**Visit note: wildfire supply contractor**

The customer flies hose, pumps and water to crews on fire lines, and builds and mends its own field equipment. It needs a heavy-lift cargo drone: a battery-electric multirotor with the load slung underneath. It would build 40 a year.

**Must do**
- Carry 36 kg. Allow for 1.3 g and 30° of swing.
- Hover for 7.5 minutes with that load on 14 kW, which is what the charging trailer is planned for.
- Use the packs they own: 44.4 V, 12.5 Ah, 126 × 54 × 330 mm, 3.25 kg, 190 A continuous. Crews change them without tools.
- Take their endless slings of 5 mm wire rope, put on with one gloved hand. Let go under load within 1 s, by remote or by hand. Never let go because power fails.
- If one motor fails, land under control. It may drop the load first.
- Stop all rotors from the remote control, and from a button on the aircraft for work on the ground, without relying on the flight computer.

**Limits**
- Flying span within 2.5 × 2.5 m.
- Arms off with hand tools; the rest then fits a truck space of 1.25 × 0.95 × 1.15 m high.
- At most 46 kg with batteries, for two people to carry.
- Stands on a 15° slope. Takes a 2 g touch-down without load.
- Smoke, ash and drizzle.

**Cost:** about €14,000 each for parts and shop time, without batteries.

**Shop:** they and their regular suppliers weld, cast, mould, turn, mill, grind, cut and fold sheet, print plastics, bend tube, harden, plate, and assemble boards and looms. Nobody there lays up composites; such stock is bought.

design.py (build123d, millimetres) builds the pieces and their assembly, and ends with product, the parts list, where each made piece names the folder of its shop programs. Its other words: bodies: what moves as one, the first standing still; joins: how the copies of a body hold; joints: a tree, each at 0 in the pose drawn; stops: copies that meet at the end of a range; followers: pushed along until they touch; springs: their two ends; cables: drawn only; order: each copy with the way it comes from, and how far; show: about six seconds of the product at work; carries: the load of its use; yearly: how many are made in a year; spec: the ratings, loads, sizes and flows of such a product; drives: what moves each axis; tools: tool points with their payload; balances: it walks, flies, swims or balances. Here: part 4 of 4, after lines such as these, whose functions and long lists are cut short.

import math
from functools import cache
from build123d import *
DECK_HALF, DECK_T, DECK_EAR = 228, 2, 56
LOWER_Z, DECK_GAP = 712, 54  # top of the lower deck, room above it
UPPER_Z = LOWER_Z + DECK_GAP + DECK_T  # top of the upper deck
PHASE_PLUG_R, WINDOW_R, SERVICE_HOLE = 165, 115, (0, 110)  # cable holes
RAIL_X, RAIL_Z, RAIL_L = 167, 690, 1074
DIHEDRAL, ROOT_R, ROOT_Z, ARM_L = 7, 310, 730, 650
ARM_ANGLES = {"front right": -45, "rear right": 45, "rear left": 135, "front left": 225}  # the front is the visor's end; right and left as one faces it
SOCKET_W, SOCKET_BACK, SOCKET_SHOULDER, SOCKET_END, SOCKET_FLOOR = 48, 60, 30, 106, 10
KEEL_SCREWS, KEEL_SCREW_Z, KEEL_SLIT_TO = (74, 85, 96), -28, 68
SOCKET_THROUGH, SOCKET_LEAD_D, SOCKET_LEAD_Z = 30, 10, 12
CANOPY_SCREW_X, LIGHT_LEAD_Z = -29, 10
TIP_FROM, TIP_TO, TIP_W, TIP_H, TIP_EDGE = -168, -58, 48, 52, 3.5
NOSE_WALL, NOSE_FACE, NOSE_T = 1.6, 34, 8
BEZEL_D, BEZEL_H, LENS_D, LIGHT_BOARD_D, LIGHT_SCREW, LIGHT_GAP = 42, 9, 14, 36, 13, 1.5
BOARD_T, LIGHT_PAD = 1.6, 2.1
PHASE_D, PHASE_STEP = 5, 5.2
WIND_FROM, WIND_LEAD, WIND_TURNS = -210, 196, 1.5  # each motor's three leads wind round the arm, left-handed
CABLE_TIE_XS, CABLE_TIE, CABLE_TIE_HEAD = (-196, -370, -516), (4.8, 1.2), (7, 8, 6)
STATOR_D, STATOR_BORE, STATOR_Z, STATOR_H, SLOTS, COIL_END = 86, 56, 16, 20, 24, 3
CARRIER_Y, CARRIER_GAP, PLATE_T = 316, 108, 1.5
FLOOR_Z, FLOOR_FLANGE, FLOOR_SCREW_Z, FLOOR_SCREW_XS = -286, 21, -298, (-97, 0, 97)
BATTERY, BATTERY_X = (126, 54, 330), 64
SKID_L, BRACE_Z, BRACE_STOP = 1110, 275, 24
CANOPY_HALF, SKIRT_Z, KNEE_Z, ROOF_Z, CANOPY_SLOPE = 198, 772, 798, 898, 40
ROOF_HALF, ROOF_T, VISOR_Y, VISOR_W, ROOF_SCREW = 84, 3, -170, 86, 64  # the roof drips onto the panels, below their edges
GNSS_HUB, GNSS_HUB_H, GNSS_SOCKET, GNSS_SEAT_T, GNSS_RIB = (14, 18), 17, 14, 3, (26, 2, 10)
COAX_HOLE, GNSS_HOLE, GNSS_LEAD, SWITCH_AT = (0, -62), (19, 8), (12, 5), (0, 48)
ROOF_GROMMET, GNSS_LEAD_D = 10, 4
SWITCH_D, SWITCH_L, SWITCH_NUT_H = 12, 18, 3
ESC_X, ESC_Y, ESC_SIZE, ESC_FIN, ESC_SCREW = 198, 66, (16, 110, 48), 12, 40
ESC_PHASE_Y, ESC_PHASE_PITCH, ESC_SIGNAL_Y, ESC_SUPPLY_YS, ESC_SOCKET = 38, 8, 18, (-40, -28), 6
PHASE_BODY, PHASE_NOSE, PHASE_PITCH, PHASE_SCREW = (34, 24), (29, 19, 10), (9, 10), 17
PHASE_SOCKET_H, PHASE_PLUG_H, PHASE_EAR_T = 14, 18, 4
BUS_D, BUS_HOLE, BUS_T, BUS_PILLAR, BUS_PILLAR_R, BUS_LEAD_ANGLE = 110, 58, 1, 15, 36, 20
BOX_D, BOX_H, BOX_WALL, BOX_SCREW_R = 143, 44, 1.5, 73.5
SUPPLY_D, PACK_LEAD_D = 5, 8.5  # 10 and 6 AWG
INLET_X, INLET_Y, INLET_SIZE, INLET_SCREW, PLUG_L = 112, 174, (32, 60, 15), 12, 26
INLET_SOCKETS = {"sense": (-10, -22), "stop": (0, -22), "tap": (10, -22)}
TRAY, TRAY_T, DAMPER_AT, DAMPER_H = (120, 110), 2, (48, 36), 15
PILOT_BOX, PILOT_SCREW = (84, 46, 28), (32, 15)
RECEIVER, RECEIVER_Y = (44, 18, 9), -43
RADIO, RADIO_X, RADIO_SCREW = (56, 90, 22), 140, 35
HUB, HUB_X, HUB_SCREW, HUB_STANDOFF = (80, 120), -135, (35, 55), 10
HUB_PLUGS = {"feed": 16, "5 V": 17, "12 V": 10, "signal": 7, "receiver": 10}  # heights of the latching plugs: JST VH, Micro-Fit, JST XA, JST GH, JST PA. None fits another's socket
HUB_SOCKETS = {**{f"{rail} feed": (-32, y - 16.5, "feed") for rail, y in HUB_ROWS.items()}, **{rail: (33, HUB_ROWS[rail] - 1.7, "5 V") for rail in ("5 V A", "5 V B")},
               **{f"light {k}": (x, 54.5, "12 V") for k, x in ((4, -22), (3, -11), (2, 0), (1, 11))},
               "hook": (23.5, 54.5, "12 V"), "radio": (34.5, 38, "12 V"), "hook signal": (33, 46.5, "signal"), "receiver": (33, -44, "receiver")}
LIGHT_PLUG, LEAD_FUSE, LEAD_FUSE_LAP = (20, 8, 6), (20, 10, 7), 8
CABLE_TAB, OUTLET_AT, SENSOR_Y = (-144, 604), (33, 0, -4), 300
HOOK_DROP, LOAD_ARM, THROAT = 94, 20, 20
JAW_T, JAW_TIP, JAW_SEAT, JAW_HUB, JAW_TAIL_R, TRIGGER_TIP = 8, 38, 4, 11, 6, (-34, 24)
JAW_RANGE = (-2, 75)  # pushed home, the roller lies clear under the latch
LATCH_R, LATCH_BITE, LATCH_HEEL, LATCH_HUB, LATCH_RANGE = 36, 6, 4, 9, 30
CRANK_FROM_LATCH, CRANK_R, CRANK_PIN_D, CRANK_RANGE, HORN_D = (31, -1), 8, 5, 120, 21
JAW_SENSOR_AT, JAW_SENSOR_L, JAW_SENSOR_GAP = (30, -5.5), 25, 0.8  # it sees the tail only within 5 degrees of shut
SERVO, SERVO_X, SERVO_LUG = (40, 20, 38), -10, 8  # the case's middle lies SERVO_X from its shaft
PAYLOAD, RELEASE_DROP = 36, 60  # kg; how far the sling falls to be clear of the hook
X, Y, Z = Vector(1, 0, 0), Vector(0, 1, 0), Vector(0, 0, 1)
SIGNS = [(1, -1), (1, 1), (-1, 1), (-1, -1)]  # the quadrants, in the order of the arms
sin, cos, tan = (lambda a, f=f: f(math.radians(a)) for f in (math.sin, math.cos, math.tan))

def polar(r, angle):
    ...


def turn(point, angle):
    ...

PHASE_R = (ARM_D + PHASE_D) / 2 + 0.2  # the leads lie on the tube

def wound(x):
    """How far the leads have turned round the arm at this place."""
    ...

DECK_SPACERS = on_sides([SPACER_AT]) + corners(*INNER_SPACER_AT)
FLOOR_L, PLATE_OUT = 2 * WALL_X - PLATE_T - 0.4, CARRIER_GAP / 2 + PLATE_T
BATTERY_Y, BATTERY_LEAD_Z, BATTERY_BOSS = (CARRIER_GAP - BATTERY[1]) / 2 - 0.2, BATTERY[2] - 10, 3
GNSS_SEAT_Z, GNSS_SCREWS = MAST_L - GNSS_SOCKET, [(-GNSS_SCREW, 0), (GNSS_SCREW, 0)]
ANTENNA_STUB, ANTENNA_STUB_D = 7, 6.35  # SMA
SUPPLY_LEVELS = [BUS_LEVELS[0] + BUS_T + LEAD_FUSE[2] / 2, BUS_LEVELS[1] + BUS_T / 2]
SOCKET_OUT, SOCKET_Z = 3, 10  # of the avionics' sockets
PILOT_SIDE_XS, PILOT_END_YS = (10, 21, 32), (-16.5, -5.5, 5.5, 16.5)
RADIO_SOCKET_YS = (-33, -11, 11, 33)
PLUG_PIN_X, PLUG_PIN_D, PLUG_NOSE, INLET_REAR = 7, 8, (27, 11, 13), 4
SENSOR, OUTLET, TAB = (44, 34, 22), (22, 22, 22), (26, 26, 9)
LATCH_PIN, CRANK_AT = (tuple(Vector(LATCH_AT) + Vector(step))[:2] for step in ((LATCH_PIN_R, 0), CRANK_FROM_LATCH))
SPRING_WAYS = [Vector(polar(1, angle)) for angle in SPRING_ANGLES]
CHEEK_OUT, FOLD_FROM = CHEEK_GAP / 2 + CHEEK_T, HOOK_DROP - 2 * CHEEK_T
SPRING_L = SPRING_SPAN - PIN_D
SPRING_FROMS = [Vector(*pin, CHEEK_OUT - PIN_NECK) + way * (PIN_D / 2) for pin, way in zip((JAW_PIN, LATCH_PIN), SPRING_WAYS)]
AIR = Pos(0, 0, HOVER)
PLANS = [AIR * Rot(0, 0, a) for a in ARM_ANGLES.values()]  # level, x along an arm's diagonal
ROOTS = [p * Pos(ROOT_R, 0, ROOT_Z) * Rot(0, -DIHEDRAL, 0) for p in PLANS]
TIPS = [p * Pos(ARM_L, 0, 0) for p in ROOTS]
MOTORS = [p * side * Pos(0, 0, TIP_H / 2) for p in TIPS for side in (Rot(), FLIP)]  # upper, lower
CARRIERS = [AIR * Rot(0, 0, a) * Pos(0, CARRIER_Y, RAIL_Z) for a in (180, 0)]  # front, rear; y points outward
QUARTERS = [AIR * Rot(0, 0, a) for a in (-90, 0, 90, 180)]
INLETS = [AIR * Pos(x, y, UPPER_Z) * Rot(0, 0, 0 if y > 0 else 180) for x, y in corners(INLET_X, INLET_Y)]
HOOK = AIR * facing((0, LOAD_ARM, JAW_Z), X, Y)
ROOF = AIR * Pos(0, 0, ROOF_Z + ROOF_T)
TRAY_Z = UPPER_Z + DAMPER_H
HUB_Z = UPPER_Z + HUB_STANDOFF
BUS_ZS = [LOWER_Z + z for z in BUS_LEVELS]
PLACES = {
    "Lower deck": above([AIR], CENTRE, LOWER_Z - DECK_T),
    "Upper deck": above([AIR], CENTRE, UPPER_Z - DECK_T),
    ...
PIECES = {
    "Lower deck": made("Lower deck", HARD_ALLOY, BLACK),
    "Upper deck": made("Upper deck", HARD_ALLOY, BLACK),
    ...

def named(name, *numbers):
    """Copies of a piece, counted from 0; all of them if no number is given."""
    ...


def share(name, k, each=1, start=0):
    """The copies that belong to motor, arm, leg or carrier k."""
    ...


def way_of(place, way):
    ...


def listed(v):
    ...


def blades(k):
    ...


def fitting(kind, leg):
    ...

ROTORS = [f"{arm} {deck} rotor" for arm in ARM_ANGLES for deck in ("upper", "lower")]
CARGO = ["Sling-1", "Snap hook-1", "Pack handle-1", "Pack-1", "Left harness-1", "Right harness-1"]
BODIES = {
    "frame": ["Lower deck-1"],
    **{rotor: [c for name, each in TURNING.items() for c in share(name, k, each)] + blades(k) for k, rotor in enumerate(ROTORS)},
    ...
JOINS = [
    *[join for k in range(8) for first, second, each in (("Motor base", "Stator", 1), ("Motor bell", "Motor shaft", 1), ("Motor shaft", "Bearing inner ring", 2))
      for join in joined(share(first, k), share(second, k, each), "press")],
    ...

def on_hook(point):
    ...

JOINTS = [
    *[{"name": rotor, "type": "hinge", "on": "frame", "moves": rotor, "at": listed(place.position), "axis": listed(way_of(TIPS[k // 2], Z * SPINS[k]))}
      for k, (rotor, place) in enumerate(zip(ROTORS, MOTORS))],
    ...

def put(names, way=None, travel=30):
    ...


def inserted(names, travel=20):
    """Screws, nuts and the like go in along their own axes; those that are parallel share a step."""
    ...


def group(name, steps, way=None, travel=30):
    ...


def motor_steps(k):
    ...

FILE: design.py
def arm_steps(k):
    name, out, up, one = list(ARM_ANGLES)[k], way_of(TIPS[k], X), way_of(TIPS[k], Z), lambda name, each=1: share(name, k, each)
    lens = named("Red lens" if k < 2 else "Green lens", k % 2)
    nose = [put(one("Light bezel")), put(lens, -out, 15), put(one("Light board"), -out, 10), put(one("Nose"), -out, 10), *inserted(one("Light screw", 2))]
    motor = lambda m, way: [*group(ROTORS[m] + " motor", motor_steps(m), way, 10), *inserted(share("Tail screw", m, 4))]
    steps = [put(one("Tip clamp")), *motor(2 * k + 1, -up), put(one("Post", 2), up, 10), *inserted(share("Post screw", 2 * k + 1, 2)),
             *group(name + " nose", nose, up, 50), *motor(2 * k, up), *inserted(share("Post screw", 2 * k, 2)),
             put(one("Arm tube"), -out, 90), *inserted(one("Peg screw") + one("Tip pinch screw", 2))]
    return [*group(name + " arm", steps, out, 105), *inserted(one("Lock bolt"), 65), *inserted(one("Lock washer")), *inserted(one("Thumb nut") + one("Keel screw", len(KEEL_SCREWS))),
            put(one("Light plug"), way_of(ROOTS[k], -Y)), {"put": one("Cable tie", 2) + one("Middle cable tie"), "in_place": "tied"},
            put(one("Phase plug"), -Z, 20), *inserted(one("Plug screw", 2))]


def propeller_steps(k):
    up, one = way_of(MOTORS[k], Z), lambda name, each=1: share(name, k, each)
    steps = [put(one("Propeller yoke")), put(blades(k), up, 15), put(one("Propeller plate"), up, 10), *inserted(one("Blade bolt", 4) + one("Blade nut", 4), 30)]
    return [*group(ROTORS[k] + " propeller", steps, up, 20), *inserted(one("Propeller screw", 4), 30)]


def carrier_steps(k):
    out, legs = way_of(CARRIERS[k], Y), (1, 2) if k else (0, 3)
    screws = lambda side: inserted(share("Tie screw", 2 * k + side, 4) + share("Floor screw", 2 * k + side, 3), 12) + inserted(share("Floor nut", 2 * k + side, 3), 8)
    box = [put(share("Carrier plate", 2 * k)), put(share("Carrier wall", k, 2), out, 10), put(share("Carrier floor", k), out, 10), put(share("Carrier tie", k, 4), out, 10), *screws(0),
           put(share("Battery pad", k, 2), out, 10)]
    return [*group(("front", "rear")[k] + " carrier", box, out, 290), put(named("Leg socket", *legs), out, 290), *inserted(named("Collar pin", *legs), 45),
            put(share("Carrier plate", 2 * k + 1), out, 180), *screws(1)]


def leg_screws(k, stage):
    """Stage 0: the socket on the rail, 1: the tee, 2: the foot."""
    screws = inserted(share("Cross bolt", k, 1, 4 * stage), 50) + inserted(share("Pinch screw", k, 3, 12 * stage), 22)
    cross, pinch = share("Cross nut", k, 1, 4 * stage), share("Pinch nut", k, 3, 12 * stage)
    if stage:
        return inserted(share("Collar pin", k, 1, 4 * stage), 45) + screws + inserted(cross + pinch, 9)
    inboard = way_of(PLACES["Cross nut"][k], Z)  # these nuts are lowered between the carrier's plates
    return screws + [{"put": nuts, "path": [listed(inboard * gap), [0, 0, 130]]} for nuts, gap in ((cross, 19), (pinch, 10))]


def gear_steps(first, second):
    down = lambda k: way_of(PLACES["Leg"][k], Z)
    return [put(share("Leg", first), down(first), 70), put(fitting("tee", first), down(first), 280), put(share("Brace", first), -X, 80),
            put(fitting("tee", second), -X, 80), put(share("Leg", second), down(second), 490),
            *[put(fitting("foot", k), down(k), 75) for k in (first, second)]]


JAW_STEPS = [put("Jaw-1"), put(["Pivot bush-1", "Spring pin-1"], -X, 20), *group("roller", [put("Roller-1"), put("Roller bush-1", X, 10)], Y, 20), put("Roller pin-1", X, 10)]

HOOK_STEPS = [
    put("Left cheek-1"), put(named("Cheek spacer") + named("Jaw spacer", 0, 1), X, 15), *inserted(named("Pivot screw"), 35),
    *group("jaw", JAW_STEPS, X, 35), *group("latch", [put("Latch-1"), put(["Pivot bush-2", "Spring pin-2"], -X, 20)], X, 35), put(named("Jaw spacer", 2, 3), X, 25), put("Right cheek-1", X, 20),
    *inserted(named("Cheek bolt") + named("Cheek nut") + named("Pivot nut"), 35), put("Hook beam-1", Z, 10), *inserted(named("Hook bolt") + named("Hook nut")),
    *inserted(named("Spring pin", 2, 3), 35), put(["Jaw spring-1", "Latch spring-1"], -X, 15),
    *inserted(["Jaw sensor-1"]), *inserted(["Sensor nut-1"], 25), put(["Servo case-1", "Servo output-1"], X, 20), *inserted(named("Servo screw")),
]
UPPER_STEPS = [
    put("Upper deck-1"), put(named("Large grommet") + ["Small grommet-2"], Z, 10),
    put(named("Battery inlet") + ["Data radio-1"] + named("Damper") + named("Board standoff"), Z, 10), *inserted(share("Module screw", 0, 14) + share("Board screw", 0, 4)),
    put("Regulator board-1", Z, 10), *inserted(share("Board screw", 1, 4)),
    *group("avionics", [put("Tray-1"), put(["Flight controller-1", "Receiver-1"], Z, 10), *inserted(share("Module screw", 0, 4, 14))], Z, 10), *inserted(share("Module screw", 0, 4, 18)),
]
CANOPY_STEPS = [
    put("Roof-1"), put(named("Roof grommet"), Z, 10), put(named("Canopy rib"), -Z, 10), *inserted(named("Roof screw")), put("Antenna pod-1", Z, 10),
    *group("mast", [put("Mast-1"), put("Mast dowel-1", -Z, 10), put("GNSS seat-1", Z, 20), *inserted(["Mast pin-1"])], Z, 10), put(["Pod plate-1", "Mast washer-1"], -Z, 5), put("GNSS antenna-1", Z, 10),
    *inserted(named("Pod screw") + ["Mast screw-1"] + named("GNSS screw") + named("Rod antenna")), put("Arming switch-1", Z, 25), *inserted(["Switch nut-1"]),
    *[put(panel, way_of(place, (X - Z * 0.5).normalized()), 40) for panel, place in zip(named("Canopy panel"), QUARTERS)], *inserted(named("Panel screw"), 12),
]
ORDER = [
    put("Lower deck-1"), put("Small grommet-1", Z, 10), put("Bus box-1", Z, 10), put(named("Phase socket"), -Z, 10),
    put(named("Root socket") + named("Deck spacer") + named("Speed controller"), Z, 20), put(share("Bus pillar", 0, 4), Z, 50),
    *[put(grommet, way_of(place, -Z), 12) for grommet, place in zip(named("Root grommet"), PLACES["Root grommet"])],
    *inserted(share("Root screw", 0, 16) + share("Spacer screw", 0, len(DECK_SPACERS)) + named("Controller screw") + named("Bus screw") + named("Socket screw")),
    # Each plate's leads are soldered from above while the box is open; their other ends plug into the controllers, and later into the inlets
    put("Bus plate-1", Z, 35), put(named("Lead fuse"), Z, 30), put(share("Bus pillar", 1, 4), Z, 30), put("Bus plate-2", Z, 15), *inserted(named("Bus nut")),
    put("Bus lid-1", Z, 10), *inserted(named("Lid screw")),
    put(share("Rail clamp", 0, 6), -Z, 10), put(named("Rail"), -Z, 30), put(share("Rail clamp", 1, 6), -Z, 30), *inserted(share("Collar pin", 0, 2, 12), 45), *group("hook", HOOK_STEPS, -Z, 40),
    *inserted(named("Rail bolt") + named("Beam bolt"), 60), *inserted(named("Rail nut"), 12),
    *carrier_steps(0), *carrier_steps(1), put("Height sensor-1", -Z), put("Cable tab-1", -Y, 10),
    put("Accessory outlet-1", -X), *gear_steps(0, 3), *gear_steps(1, 2), put(named("Skid"), -Y, SKID_L + 10), *[step for k in range(4) for stage in range(3) for step in leg_screws(k, stage)],
    put(named("Foot block"), -Z, 10), *inserted(named("Block screw"), 35),
    *[step for k in range(4) for step in arm_steps(k)],
    *group("upper deck", UPPER_STEPS, Z, 20), *inserted(share("Root screw", 1, 16) + share("Spacer screw", 1, len(DECK_SPACERS))),
    *group("canopy", CANOPY_STEPS, Z, 70), *inserted(named("Canopy screw")),
    *[step for k in range(8) for step in propeller_steps(k)],
    put(named("Battery"), Z, 340), {"put": named("Battery strap"), "in_place": "wound"},
    *[put(plug, way_of(place, Y), 15) for plug, place in zip(named("Battery plug"), INLETS)],
    # The pack comes sewn; the snap hook's gate takes its handle
    put("Snap hook-1", -Z), {"put": ["Sling-1"], "in_place": "threaded"}, {"put": ["Pack handle-1"], "in_place": "threaded"},
    put("Pack-1", -Z), {"put": ["Left harness-1", "Right harness-1"], "in_place": "threaded"},
]


# ---------------------------------------------------------------- cables
def lead(d, finish, points, radius=None):
    """A cable along these corners, each rounded to this radius or to what the straights allow."""
    points = [Vector(p) for p in points]
    ways = [(b - a).normalized() for a, b in zip(points, points[1:])]
    spans = [(b - a).length for a, b in zip(points, points[1:])]
    need = [0, *(tan(a.get_angle(b) / 2) for a, b in zip(ways, ways[1:])), 0]
    run = [(points[0], ways[0])]
    for k in range(1, len(points) - 1):
        r = min(radius or 8 * d, spans[k - 1] / (need[k - 1] + need[k]), spans[k] / (need[k] + need[k + 1]))
        run += [(points[k] - ways[k - 1] * (r * need[k]), ways[k - 1]), (points[k] + ways[k] * (r * need[k]), ways[k])]
    run.append((points[-1], ways[-1]))
    run = [stop for stop, after in zip(run, run[1:]) if (after[0] - stop[0]).length > 1] + run[-1:]
    return {"d": d, "finish": finish, "through": [["frame", listed(p), listed(w)] for p, w in run]}


def at(place, *points):
    return [(place * Pos(*p)).position for p in points]


BLACK_WIRE, RED_WIRE, SIGNAL_WIRE = "black rubber", "#c4201c rubber", "#3b3e42 rubber"
ESC_FACE, ESC_MID = ESC_X - ESC_SOCKET, LOWER_Z + ESC_SIZE[2] / 2
PILOT_Z, HUB_TOP = TRAY_Z + TRAY_T, HUB_Z + BOARD_T


def beside(side):
    """From the decks' directions into those of an arm's diagonal, for the controller on this side of it."""
    return lambda x, y, z: (lambda p: (p[0], -side * p[1], z))(turn((x, y), -45))


def phase_leads(arm, s, j):
    """From a stator, wound along the arm, and in a loop under the root to the plug; and from the socket to its controller.
    The bundle reaches the root on top (s = 1) or underneath, having started on the other side."""
    helix = math.atan(2 * math.pi * PHASE_R / WIND_LEAD)
    spread, count = math.degrees(PHASE_STEP / (PHASE_R * math.cos(helix))), round(8 * WIND_TURNS)
    on_arm = lambda x, r=PHASE_R: (x, *turn((0, -s * r), wound(x) - s * j * spread))
    y, top, (along, across) = -j * PHASE_STEP, -s * TIP_H / 2, PHASE_PITCH
    way = at(TIPS[arm], (-33, y, top - s * (STATOR_Z - COIL_END)), (-39, y, top - s * 2.8), (TIP_FROM - 2, y, top - s * 2.8), on_arm(CABLE_TIE_XS[0] + 8), on_arm(WIND_FROM),
             *[on_arm(WIND_FROM - WIND_LEAD * (k + 0.5) / 8, PHASE_R / cos(22.5)) for k in range(count)], on_arm(WIND_FROM - WIND_LEAD * WIND_TURNS), on_arm(CABLE_TIE_XS[-1] - 9))
    r, y = PHASE_PLUG_R + along * j * s, -s * across / 2
    if s > 0:
        way += at(ROOTS[arm], (104, j * PHASE_STEP - 3, 28), (80 - 9 * j, -34, 27 + 3 * j), (56 - 14 * j, -32, -24)) + at(PLANS[arm], (312 - 16 * j, -12, 646 + 7 * j), (r, y, 642 + 6 * j))
    else:
        way += at(PLANS[arm], (365 + 14 * j, 6, 630 - 11 * j), (r, y, 618 - 9 * j))
    z, side = ESC_MID - ESC_PHASE_PITCH * j * s, beside(-s)
    inside = at(PLANS[arm], (r, y, LOWER_Z), (r, y, z), side(168, ESC_Y + ESC_PHASE_Y, z), side(ESC_FACE, ESC_Y + ESC_PHASE_Y, z))
    return [lead(PHASE_D, BLACK_WIRE, points, 70) for points in (way + at(PLANS[arm], (r, y, LOWER_Z - DECK_T - PHASE_SOCKET_H - PHASE_PLUG_H)), inside)]


def supply_lead(quarter, s, pole):
    """Plus (0) from its fuse, or minus (1) from its plate, to a controller."""
    start, z, y = BUS_D / 2 + (LEAD_FUSE[0] - LEAD_FUSE_LAP, 0)[pole], LOWER_Z + SUPPLY_LEVELS[pole], s * (ESC_Y + ESC_SUPPLY_YS[pole])
    radial = [(*polar(r, s * BUS_LEAD_ANGLE), z) for r in (start, BOX_D / 2 + 12)]
    return lead(SUPPLY_D, (RED_WIRE, BLACK_WIRE)[pole], at(quarter, *radial, (160, y, ESC_MID), (ESC_FACE, y, ESC_MID)))


def in_quadrant(sx, sy, *points):
    return at(AIR, *[(sx * x, sy * y, z) for x, y, z in points])


def pack_lead(x, z=0):
    y, low, high = CARRIER_Y + BATTERY_Y - BATTERY[1] / 2 - BATTERY_BOSS - 1, RAIL_Z + FLOOR_Z + BATTERY_LEAD_Z + z, UPPER_Z + INLET_SIZE[2] / 2 + z
    plug = INLET_Y + INLET_SIZE[1] / 2 + PLUG_L
    return (x, y, low), (x, y - 22, low), (x, plug + 22, high), (x, plug, high)


def battery_leads(sx, sy, pole):
    """Plus (0) or minus (1): from the pack to its plug, and from the back of the inlet through a window to the bus."""
    outward, colour = sx * sy * (2 * pole - 1), (RED_WIRE, BLACK_WIRE)[pole]
    x, z, bus, off = INLET_X + outward * PLUG_PIN_X, UPPER_Z + INLET_SIZE[2] / 2, BUS_ZS[pole] + BUS_T / 2, -outward * (PACK_LEAD_D / 2 + 0.4)
    on_diagonal = lambda r, beside, height: (*turn((r, beside), 45), height)
    inside = [(x, INLET_Y - INLET_SIZE[1] / 2 - INLET_REAR, z), (x, x + off * math.sqrt(2), z), on_diagonal((126, 119)[pole], off, z), on_diagonal((97, 87)[pole], 0, bus), on_diagonal(BUS_D / 2, 0, bus)]
    return [lead(PACK_LEAD_D, colour, in_quadrant(sx, sy, *points), radius) for points, radius in ((pack_lead(x), None), (inside, 26))]


def inlet_socket(k, name, rise):
    return at(INLETS[k], *[(*INLET_SOCKETS[name], INLET_SIZE[2] + SOCKET_OUT + z) for z in (0, rise)])


def pilot_side(k):
    x, z = PILOT_SIDE_XS[k], PILOT_Z + SOCKET_Z + 8
    return (x, 48, z), (x, PILOT_BOX[1] / 2 + SOCKET_OUT, z)


def pilot_end(s, k, out=14):
    return (s * (PILOT_BOX[0] / 2 + out), PILOT_END_YS[k], PILOT_Z + SOCKET_Z), (s * (PILOT_BOX[0] / 2 + SOCKET_OUT), PILOT_END_YS[k], PILOT_Z + SOCKET_Z)


def signal_leads(k):
    """Throttle leads of an arm's two controllers; the data lead of the pack beside them, and its inlet's sense and stop leads."""
    (sx, sy), y, high = SIGNS[k], ESC_Y + ESC_SIGNAL_Y, PILOT_Z + SOCKET_Z + 8
    button = [(SWITCH_AT[0] + 2 * sx, SWITCH_AT[1] + 2 * sy, z) for z in (860, ROOF_Z + ROOF_T - SWITCH_L)]
    return [lead(2.5, SIGNAL_WIRE, way) for way in (
        in_quadrant(sx, sy, (ESC_FACE, y, ESC_MID), (160, y, ESC_MID), (90, 71, ESC_MID), (90, 71, high), (PILOT_SIDE_XS[2] + 6, 62, high), *pilot_side(2)),
        in_quadrant(sx, sy, (y, ESC_FACE, ESC_MID), (y, 160, ESC_MID), (71, 90, ESC_MID), (71, 90, high), (PILOT_SIDE_XS[1] + 4, 70, high), *pilot_side(1)),
        in_quadrant(sx, sy, *pack_lead(INLET_X, 4)),
        inlet_socket(k, "sense", 14) + in_quadrant(sx, sy, (PILOT_SIDE_XS[0] + 22, 100, high + 2), *pilot_side(0)),
        inlet_socket(k, "stop", 22) + in_quadrant(sx, sy, (56, 96, 848)) + at(AIR, *button))]


def hub_socket(name, rise, pin=0):
    x, y, plug = HUB_SOCKETS[name]
    return [(HUB_X + x + pin * 1.25, y, HUB_TOP + z) for z in (rise, HUB_PLUGS[plug])]


def light_leads(arm, s):
    """Plus (-1) or minus (1): inside the arm and over the lock bolt to the plug, and from there to the regulator board."""
    y, z, colour, plug = 0.9 * s, ROOT_Z + SOCKET_LEAD_Z, RED_WIRE if s < 0 else BLACK_WIRE, PLACES["Light plug"][arm]
    in_arm = at(TIPS[arm], (NOSE_FACE + LIGHT_GAP, s * LIGHT_PAD, LIGHT_LEAD_Z), (0, y, LIGHT_LEAD_Z)) + at(ROOTS[arm], (SOCKET_FLOOR, y, LIGHT_LEAD_Z + 1))
    in_arm += at(plug, (LIGHT_PLUG[0], y, 0), (LIGHT_PLUG[0] / 2, y, 0))
    way = at(plug, (-LIGHT_PLUG[0] / 2, y, 0)) + at(PLANS[arm], (222, y, z), (190, y, 754), (150, y + 14, 754), (WINDOW_R + 6, y + 14, 754), (WINDOW_R + 6, y + 14, 816))
    across = [[(0, y - 30, 846)], [(0, 2 * y + 76, 834 - 2 * s)], [], [(y - 116, 0, 818)]][arm]
    return [lead(1.6, colour, points, 24) for points in (in_arm, way + at(AIR, *across, *hub_socket(f"light {arm + 1}", 36, s)))]


def service(dx, dy, *heights):
    return [(SERVICE_HOLE[0] + dx, SERVICE_HOLE[1] + dy, z) for z in heights]


def radio_socket(k):
    x, z = RADIO_X - RADIO[0] / 2, UPPER_Z + SOCKET_Z + 5
    return (x - 22, RADIO_SOCKET_YS[k], z), (x - SOCKET_OUT, RADIO_SOCKET_YS[k], z)


def antenna_lead(k):
    s, roof = 2 * k - 1, ROOF_Z + ROOF_T
    way = at(PLACES["Rod antenna"][k], (0, 0, -ANTENNA_STUB), (0, 0, -ANTENNA_STUB - 16))
    return lead(2, BLACK_WIRE, way + at(AIR, (s, COAX_HOLE[1], roof + 11), (s, COAX_HOLE[1], roof - 30), (70, RADIO_SOCKET_YS[k] - 8, 830), *radio_socket(k)), 6.5)


TAB_Y, SENSOR_Z = CARRIER_Y - PLATE_OUT - 4.7, RAIL_Z + FLOOR_Z - PLATE_T - 8
FEEDS = {"12 V": (0, (0, -50, 852)), "5 V B": (1, (-20, 96, 862)), "5 V A": (3, (-140, -90, 816))}  # the inlet that feeds each converter, and a point on the way
# Supply rails and what hangs on them:
# 44.4 V (50.4 V full), 315 A in hover and 880 A at the motors' peak, which is 220 A a pack: four packs in parallel, each by 6 AWG leads, its plug and a switching inlet to the two bus plates.
#   Each motor (40 A from the bus and 60 A in its phases in hover, 110 A peak): its own 120 A controller, fed by 10 AWG leads from the bus plates through a 125 A fuse,
#   and three 10 AWG phase leads by way of the arm's keyed plug. No brakes or encoders.
#   Each inlet has a 10 A tap ahead of its switch. Three feed one converter each on the regulator board, by a plug and a fuse of its own; the fourth feeds the accessory outlet.
# 12 V, 3 A, in three fused branches: hook servo (0.4 A at work, 2 A stalled; three cores, with its signal), four lights (0.06 A each; two leads and a plug in each arm), data radio (0.4 A).
# 5 V A and 5 V B, 2 A each, from different packs: the receiver (0.1 A), through a diode from each, and the flight controller's two power inputs, through a 1.5 A limiter each.
#   The flight controller reads the receiver, feeds and reads the GNSS antenna, the height sensor and the jaw sensor, and sends eight throttle signals.
#   Each inlet reports its pack's voltage and current to it, with the cell voltages and the temperature that come over the pack's data lead.
# Stop: the button on the roof and the receiver's stop relay are wired straight to the four inlets; either opens their switches and leaves the bus dead, whatever the flight controller does.
# Leads of several cores are drawn as one, and their small plugs are left out
CABLES = [
    *[cable for arm in range(4) for s in (-1, 1) for j in (-1, 0, 1) for cable in phase_leads(arm, s, j)],
    *[supply_lead(quarter, s, pole) for quarter in QUARTERS for s in (-1, 1) for pole in (0, 1)],
    *[cable for s in SIGNS for pole in (0, 1) for cable in battery_leads(*s, pole)],
    *[cable for k in range(4) for cable in signal_leads(k)],
    *[cable for arm in range(4) for s in (-1, 1) for cable in light_leads(arm, s)],
    *[antenna_lead(k) for k in (0, 1)],
    *[lead(4, RED_WIRE, inlet_socket(k, "tap", 26) + at(AIR, over, *hub_socket(f"{rail} feed", 31))) for rail, (k, over) in FEEDS.items()],
    *[lead(3, SIGNAL_WIRE, at(AIR, *hub_socket(name, 32)[::-1], *pilot_end(-1, k, 24))) for k, name in enumerate(("5 V A", "5 V B", "hook signal"))],
    lead(3, SIGNAL_WIRE, at(AIR, *hub_socket("radio", 48)[::-1], (60, 11, 826), *radio_socket(2))),
    lead(2.5, SIGNAL_WIRE, at(AIR, *pilot_end(1, 3, 22)[::-1], *radio_socket(3))),
    lead(2.5, SIGNAL_WIRE, at(AIR, *pilot_end(1, 0, 20)[::-1], (62, RECEIVER_Y, PILOT_Z + RECEIVER[2] / 2), (RECEIVER[0] / 2 + SOCKET_OUT, RECEIVER_Y, PILOT_Z + RECEIVER[2] / 2))),
    lead(2.5, SIGNAL_WIRE, at(AIR, *hub_socket("receiver", 24)[::-1], *[(0, RECEIVER_Y - y, PILOT_Z + RECEIVER[2] / 2) for y in (31, RECEIVER[1] / 2 + SOCKET_OUT)])),
    lead(2.5, SIGNAL_WIRE, at(AIR, *[(-x, RECEIVER_Y, PILOT_Z + RECEIVER[2] / 2) for x in (RECEIVER[0] / 2 + SOCKET_OUT, 48)], (-48, RECEIVER_Y, 836), (*SWITCH_AT, 852), (*SWITCH_AT, ROOF_Z + ROOF_T - SWITCH_L))),
    lead(GNSS_LEAD_D, BLACK_WIRE, at(AIR, *pilot_end(1, 1, 24)[::-1], (66, 0, 846), (*GNSS_HOLE, 868), (*GNSS_HOLE, 915))
         + at(ROOF, (*GNSS_LEAD, GNSS_SEAT_Z), (*GNSS_LEAD, GNSS_SEAT_Z + GNSS_HUB_H + GNSS_SEAT_T))),
    lead(3.5, BLACK_WIRE, at(HOOK, *[(CRANK_AT[0] + SERVO[1] / 2 + x, CRANK_AT[1], CHEEK_OUT + 28) for x in (0, 18)]) + at(AIR, *service(6, 0, 680, 825), (-80, 80, 838), *hub_socket("hook", 50))),
    lead(2.5, BLACK_WIRE, at(HOOK, *[(*JAW_SENSOR_AT, JAW_T / 2 + JAW_SENSOR_GAP + JAW_SENSOR_L + z) for z in (0, 32)])
         + at(AIR, (60, 100, 660), *service(3, -7, 690, 818), (62, 40, 820), *pilot_end(1, 2, 20))),
    lead(3, BLACK_WIRE, at(AIR, (-SENSOR[0] / 2 - SOCKET_OUT, SENSOR_Y, SENSOR_Z), (-105, SENSOR_Y, SENSOR_Z - 6), (-160, SENSOR_Y - 14, 372), (-186, 256, 430), (-178, 250, 500),
                           (-152, 244, 560), (-140, 238, 655), (-30, 135, 672), *service(-6, 1, 685, 815), (-66, 50, 815), *pilot_end(-1, 3, 24))),
    lead(5, BLACK_WIRE, at(PLACES["Accessory outlet"][0], *[(OUTLET_AT[0], 0, OUTLET_AT[2] - OUTLET[2] / 2 - z) for z in (0, 28)])
         + at(AIR, (-228, 275, 640), (-215, TAB_Y, CABLE_TAB[1]), (-105, TAB_Y, CABLE_TAB[1]), (-20, 180, 640), *service(0, 7, 665, 824)) + inlet_socket(2, "tap", 28)[::-1]),
]

product = {
    "name": "Heavy-lift cargo drone with eight rotors",
    "yearly": 40,
    "pieces": PIECES,
    "bodies": BODIES,
    "joins": JOINS,
    "joints": JOINTS,
    "stops": [{"joint": joint, "at": angle, "between": [pin, "Left cheek-1"]} for joint, pin, ends in (("jaw", "Spring pin-1", JAW_RANGE), ("latch", "Spring pin-2", (0, LATCH_RANGE))) for angle in ends],
    "followers": [{"joint": "latch", "between": ["Latch-1", "Servo output-1"], "toward": -1}],
    "springs": [{"copy": copy, "from": [body, on_hook(start)], "to": ["frame", on_hook(start + way * SPRING_L)]}
                for copy, body, start, way in zip(("Jaw spring-1", "Latch spring-1"), ("jaw", "latch"), SPRING_FROMS, SPRING_WAYS)],
    # 120 rpm/V is 0.08 N m an ampere. With its leads and the rated load the aircraft as built weighs 77 kg; a rotor then hovers on 4.7 N m and 3100 rpm, and 8.5 N m and 4200 rpm lift 1.8 times that.
    # The rated load at the front of the throat and 1.3 g puts 300 N on the roller; dry, that takes 0.5 N m at the crank or 18 N at the lever's end
    "drives": [*[{"joint": rotor, "by": share("Stator", k) + share("Magnet ring", k), "rated": 6, "peak": 8.5, "speed": 4200 * 6, "brake": False} for k, rotor in enumerate(ROTORS)],
               {"joint": "crank", "by": ["Servo case-1", "Servo output-1"], "rated": 2, "peak": 4, "speed": 180, "brake": False}],
    "tools": [{"on": "Jaw-1", "at": on_hook((-LOAD_ARM, JAW_SEAT)), "payload_kg": PAYLOAD}],
    "carries": [{"on": ["Jaw-1"], "newtons": round(PAYLOAD * 9.81)}],
    "balances": True,
    "cables": CABLES,
    "order": ORDER,
    "show": [
        {"light": True, "seconds": 0.3},
        *[{"move": {**dict.fromkeys(ROTORS, 360 * turns), **hook}, "seconds": seconds, "steady": True} for turns, seconds, hook in (
            (3, 2.4, {}), (4, 0.8, {"crank": CRANK_RANGE}), (4.5, 0.4, {"jaw": 35, "release": 12}), (5, 0.4, {"jaw": JAW_RANGE[1], "release": 32}), (6, 0.8, {"release": RELEASE_DROP}), (7, 0.8, {"crank": 0}))],
    ],
    # 34 kg is an estimate for the aircraft with its batteries; the empty pack and its sling are added
    "spec": {"grams": 34000 + sum(PIECES[copy[:-2]]["grams"] for copy in CARGO), "volts": 44.4, "watts": 14000, "run_hours": 0.125},
}
